Subject: robotic lawn mower with charging dock

Hello,

We sell boundary wire and garden power supplies, and our dealers keep asking for the machine to go with them. We need a robotic lawn mower with its own charging dock, for private lawns of up to about 1,200 m². We expect to sell 8,000 a year.

It should cut a strip 200 mm wide. The owner sets the cutting height by hand, at least from 30 to 50 mm. We want 4.2 hours of work on one charge, at a mean draw of 25 W, after which it finds its dock and charges by itself. It must manage slopes of 20 degrees. To pass under shrubs and through side gates, the mower may be at most 650 mm long, 550 wide and 300 high. Mower and dock together should weigh no more than 12.5 kg.

The dock has to work with what we already stock. Our mains adapter gives 29.4 V, with its current limited to 1.5 A, through a 5.5 x 2.1 mm plug with a screw ring. Our boundary wire comes with bare ends or 4 mm plugs.

Both stay outdoors all season in sun, rain and wet clippings, so we ask for IP44. The mower must notice when it runs into something or is lifted. One obvious press must stop it, with the blades still within 2 seconds. It has to pass EN 50636-2-107. Owners should be able to program it at the machine, without a phone, and change blades with one hand tool.

People are rough with garden machines. Please allow for 200 N on the stop control, 30 N on the edge of any cover the owner opens, and 1.5 N m on the height control. A jammed drive wheel must stand 8 N m.

Could you send us a proposal?

Kind regards

# The design

## What the lawn asks for

A 200 mm cut at 0.52 m/s covers 0.2 × 31.4 × 60 = 377 m² an hour, or 1,580 m² in 4.2 hours. Random headings overlap, so 1,200 m² takes two or three such runs.

I allow 11 kg for the pair and reckon with about 8.2 kg for the mower itself. The cases that size it are:

- **Slope:** 80 N × sin 20° = 27 N, plus about 11 N of rolling drag in grass.
- **Frontal bump:** the chassis, without its shell, brings 0.85 J at full speed.
- **Front wheel against a paving edge:** the whole mower brings ½ × 8.2 × 0.52² = 1.1 J.
- **Rough hands:** the brief's loads.

## Where the cutter and the weight go

| Choice | Taken | Turned down |
|---|---|---|
| Cutter | 152 mm ahead of the drive axle | Between the wheels: the gear motors end 34 mm from the centre line and the cutter's carrier needs 44, so the mower grows at least 19 mm wider |
| Blades | Four swinging blades of 2.5 g, under 1 J each | Rigid steel bar 200 × 35 × 2: 110 g and 18 J at 3,000 rpm |
| Battery | In the nose, 236 ahead of the axle | Over the axle: the centre of mass moves back 0.75 × 236 / 8.2 = 22 mm |
| Collision sensing | Floating shell | Fixed shell with contact strips: senses only where a strip lies, and not a lift |
| Height setting | Steep two-start groove, under one turn | 4 mm thread: 7.5 turns, and a separate scale |

The centre of mass is estimated at 83 mm ahead of the axle and 125 above the lawn. The mower then tips nose-up at atan(83/125) = 33.6°. With the battery over the axle it would be 26°.

One caster on the centre line gives three points that always touch, and the dock needs only one channel.

## Driving

Climbing takes 38 N × 0.1 m = 3.8 N m, or 1.9 N m a wheel. Each gear motor is rated at 4.5 N m and 50 rpm, and limited to 8 N m by its current.

With the power off, gear friction alone would have to hold 8 kg on a slope. Two relays on the main board therefore drop out with the power and short the wheel motors' windings. Their coils draw 0.9 W, which costs some 10 minutes of a charge.

The motor's 12 mm shaft drives a stainless spindle through a 4 × 4 × 16 key. Two 6001 bearings in a glass-filled end cap carry the spindle, so most of a wheel's knock bypasses the gearbox. At 8 N m the key's flank sees 1,333 N / (12 × 1.5) = 74 MPa. The spindle's two flats see about 130 MPa, the highest pressure in this path.

The caster's bearing boss stands on a floor that thickens from 3 to about 6 mm in a shallow cone, so that it springs when the wheel meets an edge. With an estimated 6 mm of give at the axle, 1.1 J makes a peak of 2 × 1.1 / 0.006 = 370 N.

## Cutting and setting the height

The blade corners sweep 200 mm from pivots at radius 74. A 56 W brushless motor drives the disc directly with 0.18 N m. Disc and blades hold about 0.00045 kg m², so stopping them in 1 s takes 0.14 N m. Shorted windings supply it.

Motor, guard and disc hang on one carrier, which slides on two 8 mm rods. The knob turns 300° for 30 mm, with a click every 5 mm from 25 to 55. The groove does not lock itself: the carrier's 9 N makes about 0.05 N m, and the ball detent holds at least 18 N × 17.5 mm = 0.3 N m. A lug ends the knob's travel, with about 23 MPa in ASA at 1.5 N m.

## Feeling a collision

The shell rests on four sliding blocks, and a shoulder screw runs through each. It moves 10 mm back, 5 forward and 6 up. Eight springs give 20 N/mm together, so full travel takes 1 J at 204 N. Magnets on the shell move over Hall sensors inside the sealed chassis, so the sensing needs no opening in its wall.

## Controls in a well

Knob, keypad and display sit in a well under a sprung lid. Shut, the lid stays below the shell's highest point, 263 mm above the lawn. The stop button stands outside the lid. It presses against 6 to 9 N, then lands on the console after 3 mm, which spares the switch.

On the open lid, 30 N makes 8 N m. Two toes 8.5 mm from the axle take it, each with 470 N and about 40 MPa. Acetal bears about 65.

## Finding the pins

The 29.4 V adapter fits seven lithium cells in series. Two in parallel, of 3 Ah each, give 25.2 V × 6 Ah = 151 Wh, against the 105 Wh needed; a single string would hold half. Cells of 2.2 Ah would give 111 Wh, and fall short once they had faded by 5 %. The larger ones take about an hour more on the charger.

Two coils in the nose pick up the boundary wire, which the mower follows home. On the dock, a 15° funnel leads the 24 mm caster wheel into a 32 mm channel. Two pins 36 apart slide under bronze strips 30 wide, which accept 14 mm of sideways error.

## Making 8,000 a year

This volume pays for moulds and press tools. Thermoforming the shell would leave its hanging bosses to be glued on.

| Pieces | Material | Process |
|---|---|---|
| Shell, console, tub, covers, keypad panel, stop button, contact box, dock housings | ASA, for sun | injection moulding; tub's motor seats milled, shell painted |
| Wheels, end caps, motor cup, disc, knob | PA6-GF30 | injection moulding; cap seats milled |
| Sliding and hinge blocks, pressure plates, carrier cap | acetal | injection moulding; carrier cap's guides drilled |
| Lid; guard and clamp ring; caster wheel | PC; PP; PA6 | injection moulding |
| Tyres; bellows and hub caps; keys | TPE; EPDM; silicone | moulding, tyres over the wheels |
| Spindles, caster stem | stainless 303, the stem's cold-drawn | turning |
| Disc hub, height screw | aluminium 6061-T6 | turning |
| Wheel hubs | stainless | sintering |
| Blades; fork; contact strips | stainless 420; S355; phosphor bronze | stamping |
| Blade screws; charging pins | stainless 304; brass | cold heading |
| Rods, lid axle; springs | stainless | cut bar; coiling or bending |
| Gaskets, battery pad | foam | die cutting |
| Boards | FR4 | etched and populated |

Housings have walls of 2 to 3.5 mm and drafts of mostly 0.5 to 1°. The shell's rear bosses need long, slim core pins, which want cooling.

Motors, battery, display, relays, bearings, seals, switches, sockets, magnets and standard screws are bought.

## Leads and sealing

Looms run along the tub's sides, clear of the carrier. The blade motor's leads leave through an open slot and have slack for 30 mm of travel. One looped lead with a sealed M12 plug joins shell and chassis. A 4 mm foam cord, squeezed to 2.8, closes the chassis, and a bellows closes the gap round the carrier.

## Building and opening it

1. Caster, charging contacts, wheel drives and carrier go into the tub.
2. Bellows, guard and disc follow from below; boards and battery from above.
3. The inner cover closes the chassis; sliding blocks and wheels follow.
4. The shell, with its finished console, is plugged in and held by four screws from below. The knob goes on last.

Blades come off from below with one 3 mm hex key. The battery needs knob, shell and inner cover removed, which I accept for a workshop job.

## Check against the brief

| Target | Verdict |
|---|---|
| 200 mm cut; height 30 to 50 | Met: 200; 25 to 55 |
| 650 × 550 × 300 mm | Met: about 574 × 488 × 263, lid shut |
| 12.5 kg the pair | 11 kg budgeted; to be weighed |
| 1,200 m² | Enough on paper; coverage to be tested |
| 4.2 h at 25 W | Met: 6.0 h when new, and 25.2 V × 6 Ah × 0.8 / 25 W = 4.8 h at 80 % capacity |
| 20° slope | Torque and tipping met on paper; grip on wet grass, at least 27 N / 66 N = 0.4 at the drive wheels, to be tested; if they slip, the tyres need deeper lugs |
| Finds its dock and charges | Pins accept 14 mm of sideways error; to be tested |
| Adapter and wire | Met: 5.5 × 2.1 socket with screw lock, 30 V 5 A; push terminals for bare wire or 4 mm plugs |
| IP44; EN 50636-2-107 | To be tested |
| All season outdoors | ASA housings suit the sun; the PC lid and PA6 wheels need UV-stabilised grades, not specified yet |
| Notice collision and lift | Fore, aft and lift sensed; sideways only through wheel current; to be tested, and if that misses, the shell must float sideways too |
| Blades still in 2 s | About 1 s estimated; to be tested |
| Programming at the machine; one tool for blades | Met: 14 keys and a display; 3 mm hex key |
| 200 N on stop | Skirt lands on console; console's give to be tested |
| 30 N on lid | Holds on paper, with about 10° of give; to be tested |
| 1.5 N m on knob; 8 N m on wheel | Knob met on paper: 23 MPa, where ASA yields near 45. Wheel: the spindle's 130 MPa stays below the 200 or so of annealed 303; the sintered hub needs a grade that bears it too, still to be chosen |

To be settled before release:

- A bump kicks the tail up, so a rear lift counts only from 0.3 s after one. With about 1 s for the blades that makes 1.3 s, which has to be checked against EN 50636-2-107.
- A hard kick may whiten the shell at a front gusset, which must then spread wider into the skin.
- The edge knock loads the caster stem to about 340 MPa, so it is turned from cold-drawn bar, and needs a test. One knock stays below that bar's yield of about 400; fatigue from many is not worked out, and may call for a thicker stem.

Still open:

- With the power off, gear friction and the shorted windings slow the mower on a slope, but nothing locks it; should they not do, 8 kg roll away. Before release a test at 20° must show that the mower creeps at most; otherwise the drives need a mechanical brake.

design.py (build123d, millimetres) builds the pieces and their assembly, and ends with product, the parts list, where each made piece names the folder of its shop programs. Its other words: bodies: what moves as one, the first standing still; joins: how the copies of a body hold; joints: a tree, each at 0 in the pose drawn; flexible: thin and springy; stops: copies that meet at the end of a range; couples: gears, screws, belts and cables; followers: pushed along until they touch; springs: their two ends; cables: drawn only; order: each copy with the way it comes from, and how far; show: about six seconds of the product at work; slings: cloth or cord fast to two bodies; bends: pressed aside as the other moves; yearly: how many are made in a year; spec: the ratings, loads, sizes and flows of such a product; turn: leaves its place by turning; drives: what moves each axis; tools: tool points with their payload. Part 1 of 4:

FILE: design.py
"""Robotic lawn mower with a 200 mm cut, standing on its charging dock with the lid open."""

import functools
import math

from build123d import *


# x runs toward the tail, the origin lies under the middle of the drive axle. A plan outline lists its corners on the +y side.
WALL, THIN, RIB = 3, 2.5, 1.6  # housings, small mouldings, ribs
DRAFT, FINE_DRAFT = 1, 0.5
PILOT = {2.9: 2.3, 3.5: 2.8, 4.2: 3.3}  # cored holes for thread-forming screws
CLEAR = {2.9: 3.2, 3: 3.4, 3.5: 3.9, 4: 4.5, 4.2: 4.6}
BOSS = {2.9: 6.5, 3.5: 7.5, 4.2: 9}
BOARD_T, ROD_CHAMFER = 1.6, 0.5
PRESS = 0.06  # how much smaller a moulded seat is than the ring that is pressed into it

# Dock
PLATE_TOP, TREAD_H, PLATE_WALL = 7, 1, 3.5
LAWN = PLATE_TOP + TREAD_H  # the level that the drive wheels stand on
PLATE_PLAN = [(-542, 80, 6), (-531, 96, 20), (-512, 176, 60), (-440, 205, 200), (-300, 241, 300), (58, 234, 26)]
TREAD_X, TREAD_PITCH, TREADS, TREAD_Y, TREAD_ANGLE = -250, 18, 16, (172, 230), 25
PLATE_RIM, PLATE_RIM_FROM = (6, 1.5), (-290, 160)  # a raised edge round each front corner
GUIDE_X, GUIDE_Y, GUIDE_TOP = (-452, -425), (22, 54), 19  # the two pads that steer the caster
CHANNEL, FUNNEL_X, FUNNEL_ANGLE, FUNNEL_MOUTH, KERB_X, KERB_TOP = 16, -345, 15, 44, -385, 25  # half widths of channel and mouth; under the mower the pads are higher
STAKES, STAKE_D, STAKE_SEAT = [(-447, 132), (30, 130)], 14, 24  # the rear pair
TOWER_SIDE = [(-528, -20), (-521, 106, 6), (-420, 180), (-420, -20)]
TOWER_BACK, TOWER_HALF, TOWER_CHEEK = -472, 88, (120, -440, 161)  # cheek: the height of its foot, and its tip
TOWER_HUMP, TOWER_HUMP_PLAN = [(-533, -20), (-526, 117, 6), (-440, 162), (-440, -20)], [(-540, 35), (-435, 74)]
TOWER_APRON, TOWER_APRON_FRONT = [(-540, -20), (-537, 46), (-520, 66), (-500, 66), (-499, -20)], [(104, -20), (40, 54), (38, 80)]
TOWER_STEP, TOWER_STEP_X, TOWER_LIP = [(169, -20), (131, 39, 3), (92, 41, 12), (76, 62)], -519, (154.5, 2)
TOWER_SCREWS = [(-507, 114), (-485, 114)]
TERMINAL_Y, TERMINAL_Z, JACK_Y = 9, 34, 34
PIN_D, PIN_Y, PIN_Z, PIN_TIP = 6, 18, 96, -436  # charging pins
DOCK_BOARD, DOCK_BOARD_Z, DOCK_BOARD_HOLES, DOCK_BOARD_GAP = (110, 60), 58, (49, 24), 8

# Shell: a net of character lines. Corners by name, and the inner control points of the lines that curve.
SKIN_BASE, SKIRT_Z, TAIL_Z = 36, 42, 103
CORNERS = {
    "chin": (-389, 0, SKIN_BASE), "hood": (-175, 0, 228), "roof": (-116, 0, 243), "crest": (100, 0, 274), "tail": (147, 0, 251), "tail foot": (182, 0, SKIN_BASE),
    "crease foot": (-382, 78, SKIN_BASE), "crease": (-174, 97, 220), "bevel foot": (-368, 112, SKIN_BASE), "bevel": (-202, 112, 201),
    "fender foot": (-342, 162, SKIN_BASE), "flank foot": (-323, 179, SKIN_BASE), "knot": (-125, 185, 209), "knot foot": (-172, 196, SKIN_BASE),
    "well front": (-116, 74, 239), "well rear": (100, 74, 274), "ridge front": (-128, 136, 226), "ridge rear": (80, 137, 260),
    "fin": (140, 74, 253), "fin foot": (178, 80, SKIN_BASE), "brow": (101, 180, 232), "brow foot": (160, 186, SKIN_BASE),
    "arch front": (-70, 221, 215), "arch rear": (98, 211, 207), "arch foot": (-119, 234, SKIN_BASE), "heel": (142, 215, SKIN_BASE),
}
LINES = {
    ("chin", "hood"): [(-386, 0, 144), (-390, 0, 149), (-289, 0, 200)],
    ("crease foot", "crease"): [(-379, 78, 119), (-385, 85, 162), (-287, 90, 189)],
    ("bevel foot", "bevel"): [(-365, 112, 122), (-368, 112, 149), (-286, 112, 180)],
    ("fender foot", "knot"): [(-339, 159, 123), (-343, 153, 156), (-239, 167, 175)],
    ("flank foot", "knot"): [(-319, 175, 122), (-324, 168, 136), (-223, 174, 166)],
    ("chin", "crease foot"): [(-389, 30, SKIN_BASE), (-389, 58, SKIN_BASE)],
    ("crease foot", "bevel foot"): [(-378, 89, SKIN_BASE), (-373, 101, SKIN_BASE)],
    ("bevel foot", "fender foot"): [(-360, 129, SKIN_BASE), (-352, 146, SKIN_BASE)],
    ("hood", "crease"): [(-175, 32, 228), (-175, 65, 226)],
    ("bevel", "knot"): [(-166, 152, 208)],
    ("knot", "knot foot"): [(-166, 191, 160)],
    ("well front", "well rear"): [(-12, 74, 263)],
    ("ridge front", "ridge rear"): [(-40, 140, 259)],
    ("knot", "brow"): [(-30, 188, 240)],
    ("arch front", "arch rear"): [(10, 226, 241)],
    ("arch front", "arch foot"): [(-116, 229, 172)],
    ("arch rear", "heel"): [(138, 213, 150)],
    ("brow", "brow foot"): [(154, 184, 180)],  # the tail
    ("fin", "fin foot"): [(174, 78, 205)],
    ("tail", "fin"): [(147, 40, 251)],
    ("tail", "tail foot"): [(179, 0, 205)],
    ("tail foot", "fin foot"): [(182, 40, SKIN_BASE)],
}
PANELS = [
    ("chin", "crease foot", "crease", "hood"), ("crease foot", "bevel foot", "bevel", "crease"), ("bevel foot", "fender foot", "knot", "bevel"),
    ("fender foot", "flank foot", "knot", "knot"), ("flank foot", "knot foot", "knot", "knot"), ("knot foot", "arch foot", "arch front", "knot"),
    ("hood", "crease", "well front", "roof"), ("crease", "ridge front", "well front"), ("crease", "bevel", "knot", "ridge front"),
    ("roof", "well front", "well rear", "crest"), ("well front", "ridge front", "ridge rear", "well rear"), ("ridge front", "knot", "brow", "ridge rear"),
    ("knot", "arch front", "arch rear", "brow"), ("arch foot", "heel", "arch rear", "arch front"), ("well rear", "ridge rear", "brow", "fin"),
    ("crest", "well rear", "fin", "tail"), ("tail", "fin", "fin foot", "tail foot"), ("fin", "brow", "brow foot", "fin foot"), ("brow", "arch rear", "heel", "brow foot"),
]
FOOTPRINT = ["chin", "crease foot", "bevel foot", "fender foot", "flank foot", "knot foot", "arch foot", "heel", "brow foot", "fin foot", "tail foot"]
# The nose lip and the running boards: four outlines from below upward, each five curves from the nose back.
BUMPER = [
    [[(-395, 0, 38), (-395, 30, 38), (-395, 60, 38), (-387, 82, 38)], [(-372, 110, 38), (-349, 168, 38)], [(-345, 179, 38), (-338, 186, 38)], [(-323, 198, 38), (-306, 207, 38)], [(-250, 236, 38), (-170, 256, 38), (-95, 236, 38)]],
    [[(-394, 0, 55), (-394, 30, 55), (-394, 60, 55), (-386, 82, 55)], [(-371, 110, 55), (-348, 167, 55)], [(-344, 178, 55), (-337, 185, 55)], [(-322, 197, 55), (-305, 206, 55)], [(-250, 235, 55), (-170, 255, 55), (-95, 235, 55)]],
    [[(-393, 0, 65), (-393, 30, 65), (-393, 60, 65), (-385, 81, 65)], [(-370, 109, 65), (-346, 165, 65)], [(-336, 175, 65), (-324, 182, 65)], [(-308, 187, 70), (-293, 190, 80)], [(-245, 222, 80), (-170, 236, 80), (-95, 228, 80)]],
    [[(-362, 0, 81), (-362, 28, 81), (-362, 52, 81), (-356, 70, 81)], [(-342, 98, 81), (-320, 146, 81)], [(-312, 152, 81), (-303, 156, 81)], [(-293, 158, 81), (-282, 160, 81)], [(-230, 164, 81), (-170, 167, 81), (-95, 170, 81)]],
]
SKIN_CENTRE, SKIN_SHRINK = -106, (0.9885, 0.986, 2.8)  # the inner face: the skin scaled in x and y, and dropped
ARCH = [(-109, 20), (-107, 70), (-100, 135), (-86, 181), (-65, 208), (-5, 218), (45, 213), (93, 200), (117, 150), (129, TAIL_Z)]
WELL_X, WELL_HALF, WELL_R = (-243, 106), 78, 11
WELL_RIM = [(-260, 192), (-175, 212), (-116, 226), (-37, 237), (125, 243)]  # where the shell's collar meets the console
SPOILER_Z, FIN_TOP = 257, 271
NOSE_SLOT = [(49, 86), (39, 115)]
LOUVRES, LOUVRE_FROM, LOUVRE_H = 12, 0.35, 1.1
SLAT_X, SLAT_PITCH, SLATS, SLAT_GAP, SLAT_TOP = -286, 15, 11, 2, 81.6
SLAT_FIELD = [(-284, 191), (-168, 195), (-126, 222), (-170, 224), (-215, 219), (-255, 207)]

# Console, lid and controls
FLOOR_Z, KEYPAD_Z, STRIP_Z, REAR_DECK_Z = 188, 224, 232, 240
CONSOLE_SIDE = [(-172, FLOOR_Z), (-162, 209), (-114, KEYPAD_Z), (-100, KEYPAD_Z), (20, STRIP_Z), (48, STRIP_Z), (54, REAR_DECK_Z)]
KNOB_BAY = (-116, 46)  # its rear wall and half width
KNOB_HOLE, KNOB_HOLE_AT = (36, 34.5, 8), (-0.5, 7.25)  # room for the shell's float round the knob's bearing and detent
CONSOLE_EARS, CONSOLE_EAR_Y = [(-215, 192), (-75, 227), (85, 238)], 90
KEYPAD_PLAN = [(-106, 56, 12), (-76, 61, 30), (20, 50, 12)]
KEYPAD_MARGIN, KEYPAD_SLOPE = 1.5, 20  # the recess that it lies in
KEYPAD_T, LCD_X, LCD_WINDOW, LCD_BODY = 1.5, -66, (32, 46), (39, 53)
KEY_X, KEY_PITCH, KEY_SIZE, KEY_TOP = -40, (13, 16), (9, 11), 226.3
KEYS = [(KEY_X + row * KEY_PITCH[0], column * KEY_PITCH[1]) for row in range(4) for column in (-1, 0, 1)] + [(KEY_X + 4 * KEY_PITCH[0], -KEY_PITCH[1])]
POWER_KEY, LAMP = (KEY_X + 4 * KEY_PITCH[0], KEY_PITCH[1]), (KEY_X, 32)
DISPLAY_BOARD_Z, DISPLAY_BOARD_X, DISPLAY_BOARD_HALF = 216, (-90, 74), 40  # its top face
DISPLAY_SCREWS = [(-66, 34), (-14, 34), (38, 34)]
DISPLAY_BOX_X, DISPLAY_BOX_HALF, DISPLAY_BOX_R, DISPLAY_BOX_Z, DISPLAY_FLOOR_Z = (-97, 101), 47, 8, 213, 192
DISPLAY_COVER_SCREWS = [(-80, 55), (0, 55), (84, 55)]
STOP_X, STOP_SIZE, STOP_TOP, STOP_TRAVEL = 61, (40, 80), (259, 266), 3
STOP_FOOT = STRIP_Z + STOP_TRAVEL  # its skirt lands on the console, which spares the switch
# Two stems run in guides 25 long, which jam only for a press 35 ahead of them or behind. The guides widen sideways, so a press on one end rocks the button
STOP_STEM_Y, STOP_STEM_D, STOP_GUIDE_Z, STOP_ROCK, STOP_SPRING_Z = 24, 7.5, (226, 251), 1.3, (STRIP_Z, 255)
CATCH_X, CATCH_TOP, CATCH_MAGNET = 26, 239, 8
RAIN_X, RAIN_Y = 91, 7
HINGE_X, HINGE_Z, HINGE_D, HINGE_BLOCK_Y, LID_OPEN = -227, 198, 5, 64.5, 64
HINGE_PAD, HINGE_SCREW_X = 1.5, (9, 37)  # the floor is thicker under the blocks
LID_ROWS = [(-10, 11, 74), (57, 33, 74), (124, 50, 73), (191, 61, 72), (258, 67, 68)]  # shut, from the hinge: x, crown, half width
LID_EDGE = [(-11, 2.5), (-4, -7), (6, -7), (30, 6), (54, 14), (111, 29), (187, 42), (259, 51)]
LID_LUG_Y, LID_LUG_T, LID_LUG_END = 57, 2.2, (40, 80)  # hinge lugs behind the lid's creases: place, root, and where they run out
LID_BAR_X, LID_BAR_Z = -8.5, 1.5  # the bars that stop the open lid on the toes of the hinge blocks: middle and lower face
# Two torsion springs lift the lid once the catch lets go: 1.3 N mm a degree each, against 170 N mm of weight
LID_WIRE, LID_COIL_R, LID_COILS, LID_COIL_PITCH, LID_LEG, LID_PRELOAD = 1.2, 4.2, 10, 1.3, 22, 30
LID_SPRING_Y, LID_LEG_RISE, FLOOR_LEG_DROP = 36, 34.7, 14
KNOB_D, KNOB_Z, KNOB_FACE, KNOB_TOP = 50, 195, 202, 213
KNOB_TURN, KNOB_CLICKS, SCALE_R = 300, 7, 28  # a click and a tick for each 5 of cutting height
KNOB_FLATS = 6

# Chassis
TUB_PLAN = [(-340, 34, 14), (-245, 104, 30), (-150, 126, 60), (-42, 140, 30), (40, 140, 12), (62, 112, 20), (132, 105, 16)]
RIM_Z, HIGH_FLOOR, LOW_FLOOR, STEP_X = 141, 98, 64, -39
RIM_OUT, RIM_H, CORD, CORD_GROOVE = 7, 5.5, 4, (5, 2.8)
COVER_SCREWS = [(-327.5, 57), (-259, 107), (-146, 137.5), (-52, 149.5), (59.5, 133), (143, 76)]
COVER_SIDE = [(-345, 148), (-262, 181), (-112, 181), (-95, 168), (145, 168)]
COVER_TOP, COVER_REAR = COVER_SIDE[1][1], COVER_SIDE[3][1]
# Seven 18650 cells in series, two in parallel. They stand in the nose, where their weight keeps the caster down on a bank.
BATTERY_X, BATTERY_SIZE, CRADLE_H, BATTERY_PAD, BATTERY_PAD_R = -236, (39, 134, 70), 36, (30, 110, 10), 4
MAIN_BOARD_X, MAIN_BOARD_HALF, MAIN_BOARD_Z, MAIN_SCREWS = (-54, 108), 66, 133, [(-48, 58), (48, 58), (102, 58)]
BRAKE_RELAY, BRAKE_RELAY_AT = (29, 12.7, 15.7), (30, 20)  # one for each wheel motor
DRIVER_AT, DRIVER_BOARD, DRIVER_Z, DRIVER_HOLES = (-106, 94), (92, 46), 109, (41, 18)
WIRE_BOARD_X, WIRE_BOARD, WIRE_BOARD_Z, WIRE_SCREW_Y = -276, (26, 116), 109, 30
HALL_X, HALL_BOARD, HALL_Y, HALL_SCREW_Y, HALL_GAP = (-190, 70), (22, 90), 36, 22, 7
HALL_OFFSET = 7  # one sensor lies ahead of its magnet, one behind: a bump moves their signals apart, a lift lowers both
MAGNET_SCREW_Y = 44
SWITCH_AT, USB_AT, VENT_AT = (108, -82), (108, 82), (92, 40)  # switch and socket lie under the tail, 170 from the blades
LOOM_X, LOOM_HOLE, LOOM_SOCKET = -66, 20, (60, 90)  # the display lead leaves the display cover, and plugs into the inner cover
MAIN_PLUGS = {"battery": (-43, -36), "switch": (-13, -22), "charge": (-45, -10), "service": (100, 14), "wire": (-10, -58), "left": (24, -56), "right": (24, 56), "blade": (-24, 56),
              "front hall": (-28, -58), "rear hall": (94, -30), "display": (74, 57)}
DRIVER_PLUGS, WIRE_PLUG, RAIN_PLUG = {"main": (-66, 94), "motor": (-146, 94), "sensors": (-133, 111)}, (WIRE_BOARD_X, -14), (66, 16)
DOCK_PLUGS = {"pins": (0, 81), "loop": (0, 40), "supply": (JACK_Y, 40)}  # y, z
CONTACT_Z, CONTACT_HOLE, CONTACT_BOX, CONTACT_BOX_Z, CONTACT_FLOOR = 111, 4.2, (22, 76, 32), 104, 2.4
SLEEVE_D, SLEEVE_L = 7, 6  # a brass sleeve takes each contact screw's force past the plastic
GASKET_SQUEEZED = 1.2  # rubber washers of 1.5 under switch, sockets and contact box
STRIP_T, STRIP_W, STRIP_R, STRIP_LEGS, STRIP_BENDS = 0.3, 30, 1, (13, 24, 9), (70, 60)  # a pin lifts each strip by 4, up to 14 off its middle

# Floating shell
POSTS = [(-200, 151), (88, 151)]
BUMP, LIFT = (-5, 10), 6
BUMP_STROKE, BUMP_MIDDLE = BUMP[1] - BUMP[0], sum(BUMP) / 2
BLOCK, BLOCK_NECK, BLOCK_BORE, POCKET_TOP, POCKET_SCREW_X = (14, 20, 12.6), 12, 8.2, 157, 39
BLOCK_PLAY = (0.6, 1.6)  # the right pockets guide the shell; the left ones take up the scatter of two large mouldings
# Eight springs, 20 N/mm together, take 1 J in a frontal bump at 204 N; the chassis brings 0.85 J at full speed.
BUMP_SPRING = dict(wire=1.3, outer=12, active_coils=8, free_length=36.5, fitted_length=26)
STOP_SPRING = dict(wire=1, outer=16, active_coils=6, free_length=30, fitted_length=STOP_SPRING_Z[1] - STOP_SPRING_Z[0])
POST_L, POST_BOSS, POST_INSERT = 25, 15, (8, 12.7)  # the insert's hole and length
POST_DRAFTS, GUSSET_FLARES = (0.6, FINE_DRAFT), (1, 0.8)  # front and rear bosses; a flare is the width that two opposite gussets gain per unit of height
PRESSURE_TOP = POCKET_TOP + THIN
POST_Z = RIM_Z - LIFT + POST_L  # the shell rests on the necks of the blocks

# Wheels
WHEEL_D, WHEEL_W, WHEEL_FACE, RIM_D, TYRE_T, LUGS = 200, 36, 216, 182, 4, 24
AXLE_Z = LAWN + WHEEL_D / 2
SPOKES, SPOKE_GAP, SPOKE_ANGLE = 5, 26, 48
# The drive; lengths along the axle count from the tub's motor pad.
PAD_Y, PAD_T, SEAT_FOOT, SEAT_HALF, SEAT_R = 140.2, 3.8, 86, 22, 7
GEAR_D, GEAR_L, GEAR_MOTOR_L, GEAR_PCD, GEAR_SHAFT_D, GEAR_SHAFT = 42, 50, 52, 32, 12, 20
DRIVE_KEY, KEYWAY, DRIVE_KEY_AT = (4, 16), (2.5, 1.8), 11.2  # DIN 6885 A; its depths in shaft and hub, its middle from the motor's face
END_CAP_SCREWS, END_CAP_BOSS, END_CAP_L, END_CAP_BEARINGS, SEAL_AT = (24, 20), 9, 48, (20, 30), 40.5
SPINDLE_D, SPINDLE_COLLAR, SPINDLE_NOSE, SPINDLE_FLATS, SPINDLE_END = 12, 20, 10, 8.2, 74.5
HUB_AT, HUB_L, HUB_HEXAGON, HUB_COLLAR = 50, 12, 19, (28, 2)

# Caster
CASTER_X, CASTER_TRAIL, CASTER_D, CASTER_W = -318, 20, 60, 24
CASTER_Z = PLATE_TOP + CASTER_D / 2
FORK_T, FORK_R, FORK_INSIDE, FORK_TOP, FORK_CROWN, FORK_EYE = 2, 2, 26, 77, 13, 9
CASTER_SEAT = (80, 112)
FLARE_D, FLARE_H, FLARE_ANGLE = 52, 3.2, 14  # the floor thickens toward the caster's boss, and springs when the wheel meets an edge

# Cutter at its middle height of 40
CUT_D, CUT_X, CUT_TRAVEL = 200, -152, 15
BLADE_Z = LAWN + 40
BLADE, BLADE_HOLE, BLADE_EYE, BLADES, BLADE_BEVEL = (35, 18, 0.6), 6.3, 9.4, 4, 20
PIVOT_R = round(math.sqrt(CUT_D**2 - BLADE[1] ** 2) / 2 - BLADE[0] + BLADE_EYE)  # the corners of the blades sweep the cut
DISC_R, DISC_Z, DISC_SEAT, DISC_PCD, DISC_INSERT = 84, 49.1, 55.5, 30, (5.6, 6)
HUB_D, HUB_FLANGE, HUB_FOOT, HUB_TOP = 16, 40, 54, 64  # as long as the flat on the shaft, so that the washer seats on its end
GUARD_R, GUARD_TOP, GUARD_TEETH, GUARD_SCREW_R = 108, 68, 36, 18.5
MOTOR_Z, MOTOR_D, MOTOR_L, MOTOR_PCD, PILOT_D = 72, 57, 50, 38, 25
MOTOR_RING, MOTOR_GROOVE = (47, 2), (2.6, 1.6)  # O-ring under the motor's face
CUP_TOP, CUP_SCREW_R, ROD_Y, ROD_D, GUIDE_L = 124, 39, 54, 8, 24
BELLOWS_NECK, BELLOWS_R, BELLOWS_FLANGE, BELLOWS_BEAD = (28.2, 2), (38, 52), 1.8, (56.3, 2.7)  # the neck's seat on the cup; the bead's radius and height
CLAMP_R, CLAMP_HOLES, CLAMP_GAP, CLAMP_SECTION = 61, 8, 2, (13, 8)  # collars on the ring set the gap, which squeezes the bead by a quarter
# Two pins in the carrier ride in a steep two-start groove, so that less than one turn of the knob spans all heights; the detent holds it.
LEAD_D, LEAD_GROOVE, LEAD_TIP, CAM_PIN, CAM_PIN_Z, JOURNAL_D, DETENT_R = 25, (5, 3), 138, (4, 8), 157, 8, 17.5
LEAD = 2 * CUT_TRAVEL * 360 / KNOB_TURN
JOURNAL_TOP, STOP_LUG_R, STOP_LUG_ANGLE = KNOB_Z - 1.5, (7.3, 12), 40


# ---------------------------------------------------------------- features that many pieces share


def both(points):
    """The points and their twins across the centre line."""
    return [(p[0], side * p[1], *p[2:]) for p in points for side in (1, -1)]


def four(x, y):
    return both([(-x, y), (x, y)])


def ring_of(radius, count, start=0, centre=(0, 0)):
    turns = [math.radians(start + 360 * k / count) for k in range(count)]
    return [(centre[0] + radius * math.cos(t), centre[1] + radius * math.sin(t)) for t in turns]


def slope(degrees):
    return math.tan(math.radians(degrees))


def height(line, x):
    """The height of a polyline at x."""
    (x0, z0), (x1, z1) = next((a, b) for a, b in zip(line, line[1:]) if x <= b[0])
    return z0 + (z1 - z0) * (x - x0) / (x1 - x0)


def shape(corners, grow=0):
    """A sketch through corners (x, y) or (x, y, radius), offset by grow."""
    if sum(a[0] * b[1] - b[0] * a[1] for a, b in zip(corners, [*corners[1:], corners[0]])) < 0:
        corners = corners[::-1]
    with BuildSketch(mode=Mode.PRIVATE) as sketch:
        Polygon(*[c[:2] for c in corners], align=None)
        for c in corners:
            if len(c) > 2:
                fillet(sketch.vertices().sort_by_distance((c[0], c[1], 0))[0], c[2])
        if grow:
            offset(amount=grow, kind=Kind.INTERSECTION)
    return sketch.face()


def plan(half, grow=0):
    """A sketch that is symmetric about the x axis."""
    return shape([*half, *[(c[0], -c[1], *c[2:]) for c in half[::-1]]], grow)


def oblong(length, width, radius=0, at=(0, 0)):
    corner = (radius,) if radius else ()
    return shape([(at[0] + a * length / 2, at[1] + b * width / 2, *corner) for a, b in ((-1, -1), (1, -1), (1, 1), (-1, 1))])


def span(xs, half, radius=0, grow=0):
    return oblong(xs[1] - xs[0] + 2 * grow, 2 * (half + grow), radius and radius + grow, (sum(xs) / 2, 0))


def drawn(face, z0, z1, draft=DRAFT):
    """The sketch extruded from z0 to z1, narrowing toward z1 by the draft."""
    way = Vector(0, 0, abs(z1 - z0))
    solid = Solid.extrude_taper(face, way, draft) if draft else Solid.extrude(face, way)
    return Pos(0, 0, z0) * (solid if z1 > z0 else solid.mirror(Plane.XY))


def pad(faces, z0, z1, draft=DRAFT, mode=Mode.ADD):
    add([drawn(f, z0, z1, draft) for f in (faces if isinstance(faces, list) else [faces])], mode=mode)


def pocket(faces, z0, z1, draft=DRAFT):
    pad(faces, z0, z1, draft, Mode.SUBTRACT)


def cone(at, d, z0, z1, draft=FINE_DRAFT):
    """A round boss or core pin of diameter d at z0, narrowing toward z1."""
    base, length = Plane((at[0], at[1], z0), z_dir=(0, 0, z1 - z0)), abs(z1 - z0)
    return Solid.make_cone(d / 2, d / 2 - length * slope(draft), length, base) if draft else Solid.make_cylinder(d / 2, length, base)


def bosses(places, d, z0, z1, draft=FINE_DRAFT):
    add([cone(p, d, z0, z1, draft) for p in places])


def holes(places, d, z0, z1, draft=0):
    add([cone(p, d, z0, z1, draft) for p in places], mode=Mode.SUBTRACT)


def pilots(places, screw, z0, z1):
    """Cored holes for thread-forming screws, with a lead-in at z0."""
    holes(places, PILOT[screw] + 0.1, z0, z1, FINE_DRAFT)
    holes(places, PILOT[screw] + 1, z0, z0 + math.copysign(0.6, z1 - z0), 45)


def screw_bosses(places, screw, root, tip):
    bosses(places, BOSS[screw] + 2 * abs(tip - root) * slope(FINE_DRAFT), root, tip)
    pilots(places, screw, tip, tip + math.copysign(min(abs(root - tip), 10 * PILOT[screw]), root - tip))


def ribs(lines, z0, z1, thick=RIB + 0.4):
    """Straight ribs, each between two points, with their root at z0."""
    faces = [Pos((a[0] + b[0]) / 2, (a[1] + b[1]) / 2) * Rot(0, 0, math.degrees(math.atan2(b[1] - a[1], b[0] - a[0]))) * oblong(math.dist(a, b), thick) for a, b in lines]
    pad(faces, z0, z1, FINE_DRAFT)


def rays(inner, outer, count, start=0):
    return list(zip(ring_of(inner, count, start), ring_of(outer, count, start)))


def turned(profile, mode=Mode.ADD):
    """Revolves a profile of (radius, z) about z."""
    revolve(Plane.XZ * shape(profile), Axis.Z, mode=mode)


def groove(d, z0, z1):
    """Cuts a groove round a shaft, down to the diameter d."""
    turned([(d / 2, z0), (d, z0), (d, z1), (d / 2, z1)], Mode.SUBTRACT)


def across(profile, half=300, grow=0):
    """A side profile of (x, z), extruded across the robot."""
    return Solid.extrude(Plane.XZ.offset(half) * shape(profile, grow), (0, 2 * half, 0))


def lengthwise(half, x0, x1, grow=0):
    """A symmetric front profile of (y, z), extruded along the robot."""
    return Solid.extrude(Plane.YZ.offset(x0) * shape([*half, *[(-c[0], *c[1:]) for c in half[::-1]]], grow), (x1 - x0, 0, 0))


def under(line, drop=0):
    return across([(line[0][0], -60), *[(x, z - drop) for x, z in line], (line[-1][0], -60)])


def over(line, grow=0):
    return across([(line[0][0], 400), *line, (line[-1][0], 400)], grow=grow)


def bore(start, way, d, length):
    return Solid.make_cylinder(d / 2, length, Plane(start, z_dir=way))


def flatted(d, flat):
    """A round section with one flat toward +x; flat is the size across it."""
    with BuildSketch(mode=Mode.PRIVATE) as sketch:
        Circle(d / 2)
        with Locations((flat, 0)):
            Rectangle(d, d, mode=Mode.SUBTRACT)
    return sketch.face()


def two_flats(d, flats):
    with BuildSketch(mode=Mode.PRIVATE) as sketch:
        Circle(d / 2)
        Rectangle(flats, 2 * d, mode=Mode.INTERSECT)
    return sketch.face()


def sector(radii, middle, angle):
    """Four corners on two radii, whose flanks point to the origin."""
    return shape([ring_of(r, 1, middle + way * angle / 2)[0] for r, way in ((radii[0], -1), (radii[1], -1), (radii[1], 1), (radii[0], 1))])


def slot(length, width):
    with BuildSketch(mode=Mode.PRIVATE) as sketch:
        SlotOverall(length, width)
    return sketch.face()


def hexagon(flats):
    return shape(ring_of(flats / math.sqrt(3), 6))


# ---------------------------------------------------------------- shell


def character_line(a, b):
    """The five control points of the line between two corners."""
    inner = LINES.get((a, b)) or LINES.get((b, a), [])[::-1]
    points = [Vector(p) for p in (CORNERS[a], *inner, CORNERS[b])]
    while (n := len(points)) < 5:
        points = [points[0], *(points[k - 1] * (k / n) + points[k] * (1 - k / n) for k in range(1, n)), points[-1]]
    return points


def panel(a, b, c, d):
    """The control net of the surface blended between four character lines."""
    near, far, left, right = character_line(a, b), character_line(d, c), character_line(a, d), character_line(b, c)
    mix = lambda p, q, k: p * (1 - k / 4) + q * (k / 4)
    return [[mix(near[i], far[i], j) + mix(left[j], right[j], i) - mix(mix(near[0], near[4], i), mix(far[0], far[4], i), j) for j in range(5)] for i in range(5)]


def inward(point, depth, side=1):
    """A point of the skin, moved toward the inner face: depth 0 is outside, 1 inside."""
    x, y, z = point
    along, wide, drop = SKIN_SHRINK
    return Vector(x - (x - SKIN_CENTRE) * (1 - along) * depth, side * y * (1 - (1 - wide) * depth), z - drop * depth)


@functools.cache
def shell_body(depth):
    """The shell as one solid: the faceted hull, with nose lip and running boards lofted round its foot."""
    faces, foot = [], []
    for side in (1, -1):
        for names in PANELS:
            if len(names) == 3:
                faces.append(Face(Wire.make_polygon([inward(CORNERS[n], depth, side) for n in names])))
            else:
                faces.append(Face.make_bezier_surface([[inward(p, depth, side) for p in row] for row in panel(*names)]))
        foot += [Edge.make_bezier(*[inward(p, depth, side) for p in character_line(a, b)]) for a, b in zip(FOOTPRINT, FOOTPRINT[1:])]
    hull = Solid(Shell([*faces, Face(Wire(foot))])).fix()
    tiers = []
    for tier in BUMPER:
        curves = [tier[0], *[[before[-1], *curve] for before, curve in zip(tier, tier[1:])]]
        near = [Edge.make_bezier(*[inward(p, depth, -1) for p in curve[::-1]]) for curve in curves[::-1]]
        far = [Edge.make_bezier(*[inward(p, depth, 1) for p in curve]) for curve in curves]
        tiers.append(Wire([*near, *far, Edge.make_line(far[-1] @ 1, near[0] @ 0)]))
    return hull.fuse(Solid.make_loft(tiers, ruled=True))


def shell_opening():
    """All that lies under the shell's edge: skirt, wheel arches and tail."""
    start = (height([(z, x) for x, z in ARCH[:2]], SKIRT_Z), SKIRT_Z)
    with BuildSketch(mode=Mode.PRIVATE) as side:
        with BuildLine():
            Spline(start, *ARCH[2:5])
            Spline(*ARCH[4:8])
            Spline(*ARCH[7:])
            Polyline(ARCH[-1], (300, TAIL_Z), (300, -20), (-500, -20), (-500, SKIRT_Z), start)
        make_face()
    return Solid.extrude(Plane.XZ.offset(350) * side.face(), (0, 700, 0))


def well(grow, z0, z1, draft=DRAFT):
    return drawn(span(WELL_X, WELL_HALF, WELL_R, grow), z0, z1, draft)


def spoiler_notch(grow=0):
    """The gap between the two fins, whose floor is the spoiler."""
    face = span((WELL_X[1] - 20, 220), WELL_HALF + 2.2, 3, grow)
    return drawn(face, 300, SPOILER_Z - grow)


def nose_slot():
    return lengthwise([(*corner, 5) for corner in NOSE_SLOT], -420, -368)


def shoulder_point(along, out):
    """A point of the flat of the shoulder, along its length and out from the well."""
    inner, outer = (Edge.make_bezier(*character_line(*ends)).position_at(along) for ends in (("well front", "well rear"), ("ridge front", "ridge rear")))
    return inner + (outer - inner) * out


def shell_boss(foot, d, hole):
    """A hollow boss that hangs from the skin down to its foot."""
    return cone(foot, d, foot[2], 290, -0.6) - cone(foot, hole, foot[2], 290, 0.6)


def post_boss(at, draft, flare):
    """The boss of a post, which reaches down to its centring block, with an insert's hole, and four gussets that spread a knock into the skin."""
    root, top = POST_Z + 6, 290
    ends = [(POST_BOSS - 0.5, 1.2, root), (POST_BOSS - 0.5 + flare * (top - root), 1.2 + 2 * (top - root) * slope(draft), top)]
    gusset = Solid.make_loft([Pos(0, 0, h) * oblong(length, thick).outer_wire() for length, thick, h in ends], ruled=True)
    boss = cone(at, POST_BOSS, POST_Z, top, -draft) + [Pos(at) * Rot(0, 0, turn) * gusset for turn in (0, 90)]
    return boss - cone(at, POST_INSERT[0] - 0.1, POST_Z, top, draft) - cone(at, POST_INSERT[0], POST_Z, POST_Z + POST_INSERT[1], 0)


def shell_room(depth=1):
    """The hollow under the skin, less the collar round the well and the floor of the spoiler."""
    collar = well(1.7 + THIN * depth, 300, 180) & over([(x, z + (1 - depth) * 2) for x, z in WELL_RIM])
    return shell_body(depth) - collar - spoiler_notch(WALL * depth)


@functools.cache
def make_shell():
    ears = [(x, side * CONSOLE_EAR_Y, z) for x, z in CONSOLE_EARS for side in (1, -1)]
    with BuildPart() as room:
        add(shell_room())
        add([post_boss(at, draft, flare) for post, draft, flare in zip(POSTS, POST_DRAFTS, GUSSET_FLARES) for at in both([post])], mode=Mode.SUBTRACT)
        add([shell_boss(p, BOSS[3.5] - 0.5, PILOT[3.5] + 0.1) for p in ears], mode=Mode.SUBTRACT)  # for the console
    louvres = []
    for k in range(LOUVRES):
        a, b = (LOUVRE_FROM + (0.99 - LOUVRE_FROM) * (k + n) / LOUVRES for n in (0, 0.94))
        ends = [[shoulder_point(t, out) + (0, 0, up) for t, up in ((a, -0.8), (b, -0.8), (b, 0.15), (a + 0.002, LOUVRE_H))] for out in (0.02, 0.96)]
        ends = [[Vector(p.X, end[0].Y, p.Z) for p in end] for end in ends]
        louvres.append(Solid.make_loft([Wire.make_polygon(end) for end in ends], ruled=True))
    slats = [drawn((shape(SLAT_FIELD) & oblong(SLAT_PITCH - SLAT_GAP, 600, at=(SLAT_X + (k + 0.5) * SLAT_PITCH, 0))).face(), 79, SLAT_TOP, 0) for k in range(SLATS)]
    with BuildPart() as shell:
        add(shell_body(0))
        add([s for solid in louvres + slats for s in (solid, solid.mirror(Plane.XZ))])
        add(room.part, mode=Mode.SUBTRACT)
        add(spoiler_notch(), mode=Mode.SUBTRACT)
        add(well(1.7, 300, 180), mode=Mode.SUBTRACT)
        add(nose_slot(), mode=Mode.SUBTRACT)
        add(over([(0, FIN_TOP), (200, FIN_TOP)]), mode=Mode.SUBTRACT)
        add(shell_opening() - [cone(at, 4 * POST_BOSS, POST_Z - 1, 290, 0) for at in both(POSTS[1:])], mode=Mode.SUBTRACT)  # the rear bosses hang below the arches
    return shell.part


# ---------------------------------------------------------------- console, lid and controls

# The open lid stands with its whole front edge on a ramp
LID_RAMP = [(HINGE_X + (LID_ROWS[0][0] - dz * math.sin(math.radians(LID_OPEN))) / math.cos(math.radians(LID_OPEN)), HINGE_Z + dz) for dz in (0, FLOOR_Z - HINGE_Z)]
CONSOLE_LINE = [(-300, HINGE_Z), *LID_RAMP, *CONSOLE_SIDE, (160, REAR_DECK_Z)]
STOP_STEMS = both([(STOP_X, STOP_STEM_Y)])
HINGE_SCREWS = both([(HINGE_X + x, HINGE_BLOCK_Y) for x in HINGE_SCREW_X])
MAGNET_SCREWS = both([(HALL_X[0], MAGNET_SCREW_Y)])
DECK_UNDER = KEYPAD_Z - THIN


def console_hollow(grow=0):
    """The room in the control well: its stepped floor, the knob's bay, the keypad's recess and the stop button's pocket."""
    bay = drawn(span((-200, KNOB_BAY[0]), KNOB_BAY[1], 12, grow), 230, FLOOR_Z - grow, 2)
    seat = drawn(oblong(STOP_SIZE[0] + 3 + 2 * grow, STOP_SIZE[1] + 3 + 2 * grow, 8 + grow, (STOP_X, 0)), 250, STRIP_Z - grow)
    recess = drawn(plan(KEYPAD_PLAN, KEYPAD_MARGIN + 10 * slope(KEYPAD_SLOPE) + 1.06 * grow), KEYPAD_Z + 10, KEYPAD_Z - grow, KEYPAD_SLOPE)
    return (well(0.4 + grow, 260, 170) & over(CONSOLE_LINE, grow)) + bay + recess + seat


def stop_guides(wall=0):
    """The holes of the stop button's stems: close fore and aft, and widening sideways toward the top."""
    foot, top = STOP_GUIDE_Z
    ends = [(foot, STOP_STEM_D - 0.37 + 2 * wall, 0.1), (top, STOP_STEM_D + 0.12 + 2 * wall, STOP_ROCK)]
    guide = Solid.make_loft([Pos(0, 0, z) * Rot(0, 0, 90) * slot(d + 2 * rock, d).outer_wire() for z, d, rock in ends], ruled=True)
    return [Pos(p) * guide for p in STOP_STEMS]


def height_scale():
    """Ticks round the knob, which grow with the cutting height."""
    turns = [-90 + KNOB_TURN * (0.5 - k / (KNOB_CLICKS - 1)) for k in range(KNOB_CLICKS)]
    return [Pos(CUT_X, 0) * Rot(0, 0, turn) * oblong(3 + k, 1.2, at=(SCALE_R + (3 + k) / 2, 0)) for k, turn in enumerate(turns)]


@functools.cache
def make_console():
    ears = [(x, side * CONSOLE_EAR_Y, z) for x, z in CONSOLE_EARS for side in (1, -1)]
    with BuildPart() as console:
        add(console_hollow(THIN) & under(WELL_RIM, 0.3))
        for x, y, z in ears:
            pad(oblong(13, 22, 5, (x, y - math.copysign(4, y))), z - THIN, z, 0)
        box = drawn(span(DISPLAY_BOX_X, DISPLAY_BOX_HALF, DISPLAY_BOX_R, 0.3), REAR_DECK_Z - 1, DISPLAY_BOX_Z, FINE_DRAFT)
        add(box - drawn(span(DISPLAY_BOX_X, DISPLAY_BOX_HALF, DISPLAY_BOX_R, -2), DISPLAY_BOX_Z, REAR_DECK_Z, FINE_DRAFT) - over(CONSOLE_LINE, 1))  # wall round the display board
        for screw, places, tip in ((2.9, DISPLAY_SCREWS, DISPLAY_BOARD_Z), (3.5, DISPLAY_COVER_SCREWS, DISPLAY_BOX_Z - 1)):
            for place in both(places):
                bosses([place], BOSS[screw] + 0.4, height(CONSOLE_LINE, place[0]) - 1, tip)
        add(console_hollow(), mode=Mode.SUBTRACT)
        for tip, d in zip(STOP_GUIDE_Z, (12, 13.4)):
            bosses(STOP_STEMS, d, STRIP_Z - 1, tip)
        bosses([(STOP_X, 0)], 9, STRIP_Z, STRIP_Z + 6)  # this collar keeps rain out of the hole over the switch
        pad(oblong(13, 13, 2, (CATCH_X + 1, 0)), KEYPAD_Z - 0.5, CATCH_TOP)  # the lid's catch
        pad([oblong(7, 4, 1, (CATCH_X + 3, y)) for y in (-7.5, 7.5)], STRIP_Z - 1, CATCH_TOP - 3)
        pocket(oblong(8.5, 8.5, 1, (CATCH_X + 1, 0)), KEYPAD_Z - 3, CATCH_TOP - 5)
        holes([(CATCH_X, 0)], CATCH_MAGNET + 0.1, CATCH_TOP, CATCH_TOP - 3)
        pad([oblong(14, 20, 6.5, p) for p in both([(HALL_X[0], HALL_Y + 3)])], FLOOR_Z - 1, FLOOR_Z + 2, 5)
        bosses(MAGNET_SCREWS, BOSS[3.5], FLOOR_Z - 1, FLOOR_Z - 5)
        holes(both([(HALL_X[0], HALL_Y)]), 10.1, FLOOR_Z + 2, FLOOR_Z - 1)  # magnets of the shell sensors, each under a screw's washer
        holes(MAGNET_SCREWS, PILOT[3.5], FLOOR_Z + 2, FLOOR_Z - 5)
        pad([oblong(50, 27, 2, p) for p in both([(HINGE_X + 19, WELL_HALF - 12.5)])], FLOOR_Z - 1, FLOOR_Z + HINGE_PAD, 0)  # ties each hinge block to the lid's stop and the side wall
        legs = [side * LID_SPRING_Y - LID_COIL_PITCH * LID_SPRING_TURN / 360 for side in (1, -1)]
        ribs([((HINGE_X + 12, y + k), (HINGE_X + 21, y + k)) for y in legs for k in (-1.8, 1.8)], FLOOR_Z - 1, FLOOR_Z + 3, RIB)  # hold the legs of the lid's springs
        pocket(oblong(*KNOB_HOLE, (CUT_X + KNOB_HOLE_AT[0], KNOB_HOLE_AT[1])), FLOOR_Z + 1, FLOOR_Z - 4, 0)
        pocket(height_scale(), FLOOR_Z, FLOOR_Z - 0.4, 0)
        holes(HINGE_SCREWS, CLEAR[3.5], FLOOR_Z + HINGE_PAD, FLOOR_Z - 4)
        pocket(oblong(LCD_BODY[0] + 0.6, LCD_BODY[1] + 0.6, 1, (LCD_X, 0)), KEYPAD_Z + 1, DECK_UNDER - 1, 0)
        pocket([oblong(KEY_SIZE[0] + 1, KEY_SIZE[1] + 1, 2, key) for key in [*KEYS, POWER_KEY]], KEYPAD_Z + 1, DECK_UNDER - 1, 0)
        holes([LAMP], 6, KEYPAD_Z + 1, DECK_UNDER - 1)
        add(stop_guides(), mode=Mode.SUBTRACT)
        holes([(STOP_X, 0)], 5, STRIP_Z + 6, STRIP_Z - 4, FINE_DRAFT)
        holes(both([(RAIN_X, RAIN_Y)]), CLEAR[3], REAR_DECK_Z + 1, REAR_DECK_Z - 4)
        for x, y, z in ears:
            holes([(x, y)], CLEAR[3.5], z + 1, z - 4)
        for screw, places, tip in ((2.9, DISPLAY_SCREWS, DISPLAY_BOARD_Z), (3.5, DISPLAY_COVER_SCREWS, DISPLAY_BOX_Z - 1)):
            for place in both(places):
                pilots([place], screw, tip, (KEYPAD_Z if place[0] < KEYPAD_PLAN[-1][0] else height(CONSOLE_LINE, place[0])) - 1)
    return console.part


def make_keypad_panel():
    with BuildPart() as panel:
        pad(plan(KEYPAD_PLAN), KEYPAD_Z, KEYPAD_Z + KEYPAD_T, 10)
        with BuildSketch(Plane.XY.offset(KEYPAD_Z)):
            with Locations((LCD_X, 0)):
                RectangleRounded(*LCD_WINDOW, 1.5)
            with Locations(*KEYS, POWER_KEY):
                RectangleRounded(KEY_SIZE[0] + 0.6, KEY_SIZE[1] + 0.6, 1.8)
            with Locations(LAMP):
                Circle(2.8)
        extrude(amount=KEYPAD_T, mode=Mode.SUBTRACT)
    return panel.part


MAT_T, MAT_TOP, TACT_H = 0.6, DECK_UNDER + 0.7, 5  # the key mat's web, its free top, which the deck squeezes, and the switches under it


def key_mat(keys, sheet, lamps=()):
    """Hollow silicone keys on a web, each with a pip over its switch, and a rim that stands on the board."""
    with BuildPart() as mat:
        pad(sheet, MAT_TOP, DISPLAY_BOARD_Z, 0)
        pocket([oblong(KEY_SIZE[0] + 1.6, KEY_SIZE[1] + 2.6, 1, key) for key in keys], DISPLAY_BOARD_Z, MAT_TOP - MAT_T, 0)
        pad([oblong(*KEY_SIZE, 1.5, key) for key in keys], MAT_TOP, KEY_TOP)
        pocket([oblong(KEY_SIZE[0] - 2.4, KEY_SIZE[1] - 2.4, 0.6, key) for key in keys], MAT_TOP - MAT_T, KEY_TOP - 1.6)
        bosses(keys, 3, KEY_TOP - 1, DISPLAY_BOARD_Z + TACT_H + 0.4)
        if lamps:
            bosses(lamps, 5, MAT_TOP, KEYPAD_Z + KEYPAD_T)
            holes(lamps, 5, DISPLAY_BOARD_Z, MAT_TOP - 1.5)
            holes(lamps, 2.6, DISPLAY_BOARD_Z, KEY_TOP)  # grips the light pipe
    return mat.part


def make_key_mat():
    front, step, rear, half = KEY_X - 6.4, KEY_X + 3.5 * KEY_PITCH[0], KEY_X + 4.5 * KEY_PITCH[0], 1.5 * KEY_PITCH[1]
    sheet = shape([(front, -half), (rear, -half), (rear, -half / 3), (step, -half / 3), (step, half), (LAMP[0] + 4, half), (LAMP[0] + 4, LAMP[1] + 4), (front, LAMP[1] + 4)])
    return key_mat(KEYS, sheet, [LAMP])


def make_power_key():
    return key_mat([POWER_KEY], oblong(KEY_PITCH[0] - 0.2, KEY_PITCH[1], 1, POWER_KEY))


DISPLAY_COVER_Z = DISPLAY_BOX_Z - 1  # the top of its flange; the gasket lies between


def make_display_cover():
    wells = both([(HALL_X[1], HALL_Y)])
    with BuildPart() as cover:
        pad(span(DISPLAY_BOX_X, DISPLAY_BOX_HALF, DISPLAY_BOX_R, -1), DISPLAY_COVER_Z, DISPLAY_FLOOR_Z)
        pad(span(DISPLAY_BOX_X, DISPLAY_BOX_HALF, DISPLAY_BOX_R, 3), DISPLAY_COVER_Z, DISPLAY_COVER_Z - THIN, 0)
        pad([oblong(11, 16, 5, (x, y - math.copysign(3, y))) for x, y in both(DISPLAY_COVER_SCREWS)], DISPLAY_COVER_Z, DISPLAY_COVER_Z - THIN, 0)
        bosses(wells, 15, DISPLAY_FLOOR_Z + 1, COVER_REAR + 3)
        pocket(span(DISPLAY_BOX_X, DISPLAY_BOX_HALF, DISPLAY_BOX_R, -3), DISPLAY_COVER_Z, DISPLAY_FLOOR_Z + 2)
        holes(wells, 10.7, DISPLAY_FLOOR_Z + 3, COVER_REAR + 4.5, FINE_DRAFT)
        holes([(LOOM_X, 0)], LOOM_HOLE, DISPLAY_FLOOR_Z + 3, DISPLAY_FLOOR_Z - 1)  # passes the lead's plug
        holes(both(DISPLAY_COVER_SCREWS), CLEAR[3.5], DISPLAY_COVER_Z, DISPLAY_COVER_Z - THIN)
    return cover.part


LCD_TOP, LCD_GASKET_T = KEYPAD_Z - 0.7, 1


def make_lcd_gasket():  # between the glass and the keypad panel
    with BuildPart() as gasket:
        pad(oblong(*LCD_BODY, 1), 0, LCD_GASKET_T, 0)
        pocket(oblong(*LCD_WINDOW, 1.5), 0, LCD_GASKET_T, 0)
    return gasket.part


GASKET_T, GASKET_EDGES = 1.5, (2.5, -3)


def make_display_gasket():  # squeezed by a third
    with BuildPart() as gasket:
        pad(span(DISPLAY_BOX_X, DISPLAY_BOX_HALF, DISPLAY_BOX_R, GASKET_EDGES[0]), DISPLAY_COVER_Z, DISPLAY_COVER_Z + GASKET_T, 0)
        pocket(span(DISPLAY_BOX_X, DISPLAY_BOX_HALF, DISPLAY_BOX_R, GASKET_EDGES[1]), DISPLAY_COVER_Z, DISPLAY_COVER_Z + GASKET_T, 0)
    return gasket.part


def stop_body(grow=0):
    """A rounded key whose top rises toward the tail."""
    length, width = STOP_SIZE
    front, rear = STOP_X - length / 2, STOP_X + length / 2
    top = under([(front - length, 2 * STOP_TOP[0] - STOP_TOP[1]), (rear + length, 2 * STOP_TOP[1] - STOP_TOP[0])], -grow)
    key = (drawn(oblong(length + 2 * grow, width + 2 * grow, 8 + grow, (STOP_X, 0)), STOP_FOOT + grow, 275, 3) & top).solid()
    return key.fillet(3.5 + grow, key.faces().sort_by(Axis.Z)[-1].edges())


def make_stop_button():
    roof = sum(STOP_TOP) / 2 - 1
    with BuildPart() as button:
        add(stop_body())
        add(stop_body(-2.2), mode=Mode.SUBTRACT)
        bosses(STOP_STEMS, STOP_STEM_D, roof, STOP_GUIDE_Z[0])  # stems
        add([drawn(oblong(*size, at=p), STOP_TOP[1], STOP_SPRING_Z[1], FINE_DRAFT) & stop_body(-1) for p in STOP_STEMS for size in ((17, RIB), (RIB, 17))])  # the springs bear on these crosses
        bosses([(STOP_X, 0)], 4, roof, SWITCH_TOP + STOP_TRAVEL - SWITCH_TRAVEL)  # works the switch
        pilots(STOP_STEMS, 3.5, STOP_GUIDE_Z[0], roof - 3.5)
    return button.part

SWITCH_TOP, SWITCH_TRAVEL = DISPLAY_BOARD_Z + 10.3, 2.9  # the switch opens after 0.8, and bottoms at 3.3
STRIKE_X, STRIKE_Z = CATCH_X - HINGE_X, CATCH_TOP - HINGE_Z + 1.2  # the boss of the flat-headed screw that the catch's magnet holds
HINGE_BOSS = 5.4


def lid_body(wall=0):
    """The lid lofted through crowned sections, with a bevel and a skirt on each side."""
    sections = []
    for x, crown, half in LID_ROWS:
        x += wall * (x - LID_ROWS[2][0]) / 500  # the hollow runs out at both ends
        top, half = crown - wall * 1.05, half - wall
        crease, edge, foot = (half - 17 + wall * 0.8, top - 2), (half - 0.5, top - 8 + wall * 0.5), (half + 0.2, top - 40)
        left, right = ([Vector(x, side * y, z) for y, z in (crease, edge, foot)] for side in (-1, 1))
        sections.append(Wire([Edge.make_three_point_arc(left[0], (x, 0, top), right[0]), *Wire.make_polygon([*right, *left[::-1]], close=False).edges()]))
    return Solid.make_loft(sections)


def lid_clevises():
    """Beside each hinge block a lug that sits on the axle, and a bar from the lug to the skirt."""
    crown = [row[:2] for row in LID_ROWS]
    (x0, z0), (x1, z1), (full, end) = *crown[:2], LID_LUG_END
    root = Pos(x0, 0, z0 - THIN) * Rot(0, -math.degrees(math.atan2(z1 - z0, x1 - x0)), 0)
    outline = over([(LID_BAR_X, z0), (LID_BAR_X + 1, -20), (full - 1, -20), (full, height(LID_EDGE, full) - 1), (end, height(crown, end))])
    lugs = [root * drawn(oblong(4 * end, LID_LUG_T, at=place), 0, -25) & outline for place in both([(0, LID_LUG_Y)])]
    bars = [drawn(oblong(THIN, 2 * (HINGE_BLOCK_Y - LID_LUG_Y) + LID_LUG_T + 1, at=place), z0, LID_BAR_Z, FINE_DRAFT) for place in both([(LID_BAR_X, HINGE_BLOCK_Y)])]
    return lugs + bars


def make_lid():
    tip = LID_ROWS[-1]
    pad_plane = Pos(tip[0] - 14, 0, tip[1] - 0.7) * Rot(0, -3, 0)
    with BuildPart() as lid:
        add(lid_body())
        add(pad_plane * drawn(plan([(-13, 15, 4), (13, 21)]), -1.5, 0.8, 10))  # finger pad
        add([pad_plane * drawn(oblong(1.6, 26 + x / 2, 0.7, (x, 0)), 0, 1.4, 10) for x in (-6, 0, 6)])
        webs = [drawn(oblong(*size, at=(STRIKE_X - back, 0)), 70, STRIKE_Z + 12, FINE_DRAFT) for size, back in (((RIB + 0.2, 40), 0), ((20, RIB + 0.2), 10))]  # brace the boss
        add(lid_body(THIN) - cone((STRIKE_X, 0), BOSS[4.2] + 0.2, 75, STRIKE_Z) - webs - lid_clevises(), mode=Mode.SUBTRACT)
        add(under(LID_EDGE) - cone((STRIKE_X, 0), 11, STRIKE_Z - 1, 75, 0), mode=Mode.SUBTRACT)
        holes([(STRIKE_X, 0)], PILOT[4.2] + 0.1, STRIKE_Z, STRIKE_Z + 20, FINE_DRAFT)
        holes([(STRIKE_X, 0)], 6.4, STRIKE_Z, STRIKE_Z + 2, 45)
        add(bore((0, -90, 0), (0, 1, 0), HINGE_D + 0.25, 180), mode=Mode.SUBTRACT)
    return lid.part


HINGE_FOOT, HINGE_PILOT = FLOOR_Z + HINGE_PAD - HINGE_Z, 10


def make_hinge_block():  # z runs along the hinge, y up; its long heel keeps the open lid from prying it off
    first, last = HINGE_SCREW_X
    screws = [(x, HINGE_FOOT, 0) for x in HINGE_SCREW_X]
    toe = [Vector(x, LID_BAR_Z).rotate(Axis.Z, LID_OPEN) for x in (LID_BAR_X - THIN / 2, -3)]  # the lid's stop
    with BuildPart() as block:
        pad(shape([(-4.5, HINGE_FOOT), *[(p.X, p.Y) for p in toe], (1, 4.5), (first + 5, 4.5), (last, 1), (last + 6, -3), (last + 6, HINGE_FOOT)]), -2.5, 2.5, 0)
        for way in (1, -1):
            bosses([(0, 0)], 10, 0, way * HINGE_BOSS)
            holes([(0, 0)], HINGE_D + 0.16, way * HINGE_BOSS, 0, FINE_DRAFT)
        add([bore(p, (0, 1, 0), BOSS[3.5], HINGE_PILOT + 1.5) for p in screws])
        add([bore(p, (0, 1, 0), PILOT[3.5], HINGE_PILOT) for p in screws], mode=Mode.SUBTRACT)
    return block.part


def rod(d, length):
    with BuildPart() as part:
        Cylinder(d / 2, length, align=(Align.CENTER, Align.CENTER, Align.MIN))
        chamfer(part.edges().filter_by(GeomType.CIRCLE), ROD_CHAMFER)
    return part.part


LID_AXLE_L = 153


def make_lid_axle():
    return rod(HINGE_D, LID_AXLE_L)


LID_SPRING_TURN = 360 * LID_COILS + 180 - FLOOR_LEG_DROP - LID_LEG_RISE - LID_OPEN


def lid_spring_path():
    """From the tip under the lid, round the axle, to the tip on the console's floor."""
    coils = Rot(0, 0, LID_LEG_RISE + LID_OPEN + 90) * Edge.make_helix(LID_COIL_PITCH, LID_COIL_PITCH * LID_SPRING_TURN / 360, LID_COIL_R)
    first, last = (Vector(way.X, way.Y).normalized() * LID_LEG for way in (coils % 0, coils % 1))
    return [Edge.make_line(coils @ 0 - first, coils @ 0), coils, Edge.make_line(coils @ 1, coils @ 1 + last)]


def make_lid_spring():  # z runs along the hinge, y up
    path = lid_spring_path()
    with BuildPart() as spring:
        with BuildSketch(Plane(path[0] @ 0, z_dir=path[0] % 0)):
            Circle(LID_WIRE / 2)
        sweep(path=Wire(path))
    return spring.part


KNOB_SEAT, KNOB_RING, KNOB_NOTCH = KNOB_Z + 8, KNOB_Z + 0.6, 2.4


def make_knob():
    radius = KNOB_D / 2
    with BuildPart() as knob:
        turned([(0, KNOB_Z + 1.5), (radius, KNOB_Z + 1.5), (radius - 0.2, KNOB_FACE + 1, 1), (radius - 3, KNOB_FACE + 1), (radius - 4, KNOB_FACE), (0, KNOB_FACE)])
        pad(oblong(12, KNOB_D - 9, 4), KNOB_FACE, KNOB_TOP, 4)  # grip
        bosses([(0, 0)], 15, KNOB_FACE, KNOB_TOP, 4)
        holes([(0, 0)], KNOB_D - 4.5, KNOB_Z, KNOB_FACE - 2.2, DRAFT)
        pocket([oblong(7.4, 9, at=p) for p in both([(0, 11.2)])], KNOB_FACE - 3, KNOB_TOP - 2.2, 3)
        bosses([(0, 0)], 13, KNOB_FACE - 1, KNOB_Z)
        turned([(DETENT_R - 1.2, KNOB_RING), (DETENT_R + 1.2, KNOB_RING), (DETENT_R + 1.3, KNOB_FACE - 2.2), (DETENT_R - 1.3, KNOB_FACE - 2.2)])
        with PolarLocations(DETENT_R, KNOB_CLICKS, 90 - KNOB_TURN / 2, KNOB_TURN, endpoint=True):  # detent notches
            add(Rot(0, 0, 90) * across([(-KNOB_NOTCH - 0.3, KNOB_RING - 0.3), (0, KNOB_RING + KNOB_NOTCH), (KNOB_NOTCH + 0.3, KNOB_RING - 0.3)], 2), mode=Mode.SUBTRACT)
        pad(sector((6, STOP_LUG_R[1]), 180, 360 - KNOB_TURN - STOP_LUG_ANGLE), KNOB_RING + 0.9, KNOB_FACE - 2, -FINE_DRAFT)  # meets the lug on the inner cover at both ends
        pocket(two_flats(JOURNAL_D + 0.26, KNOB_FLATS + 0.26), KNOB_Z, KNOB_SEAT, FINE_DRAFT)
        holes([(0, 0)], 7, KNOB_TOP, KNOB_SEAT + 2, DRAFT)
        holes([(0, 0)], CLEAR[3], KNOB_SEAT, KNOB_TOP)
        pocket(shape([(-1.6, 3.3 - radius), (1.6, 3.3 - radius), (0, 0.4 - radius)]), KNOB_FACE + 1, KNOB_FACE + 0.5, 0)  # pointer
    return knob.part


# ---------------------------------------------------------------- chassis

CUT = (CUT_X, 0)
RODS = both([(CUT_X, ROD_Y)])
ROD_FOOT, ROD_BOSS = HIGH_FLOOR + WALL, CUP_TOP - CUT_TRAVEL - 0.5
CLAMP_HOLES_AT = ring_of(CLAMP_R, CLAMP_HOLES, 180 / CLAMP_HOLES)
CLAMP_SCREWS = [(CUT_X + x, y) for x, y in CLAMP_HOLES_AT]
NOSE_X = TUB_PLAN[0][0]
DRIVER_SCREWS = [(DRIVER_AT[0] + x, DRIVER_AT[1] + y) for x, y in four(*DRIVER_HOLES)]
WIRE_SCREWS = both([(WIRE_BOARD_X, WIRE_SCREW_Y)])
BATTERY_Z, BATTERY_SOCKET, BATTERY_SOCKET_Z = HIGH_FLOOR + WALL, 8, 45


def tub_body(grow=0):
    """The tub as one solid: low round the drive, high over cutter and caster."""
    floor = [(-400, HIGH_FLOOR), (STEP_X - 1, HIGH_FLOOR, 5), (STEP_X + 1, LOW_FLOOR, 5), (200, LOW_FLOOR), (200, 300), (-400, 300)]
    return drawn(plan(TUB_PLAN, grow), RIM_Z, LOW_FLOOR - 5) & across(floor, grow=grow)


def ties():
    """The line from each cover screw to the nearest place in the tub's wall."""
    wall = plan(TUB_PLAN, -1.5).outer_wire()
    return [(p, tuple(wall.closest_points(Vector(p))[0])[:2]) for p in both(COVER_SCREWS)]


def on_axle(side):
    """The frame of one wheel drive: z runs outward along the axle from the tub's motor pad."""
    return Pos(0, side * PAD_Y, AXLE_Z) * Rot(-side * 90, 0, 0)
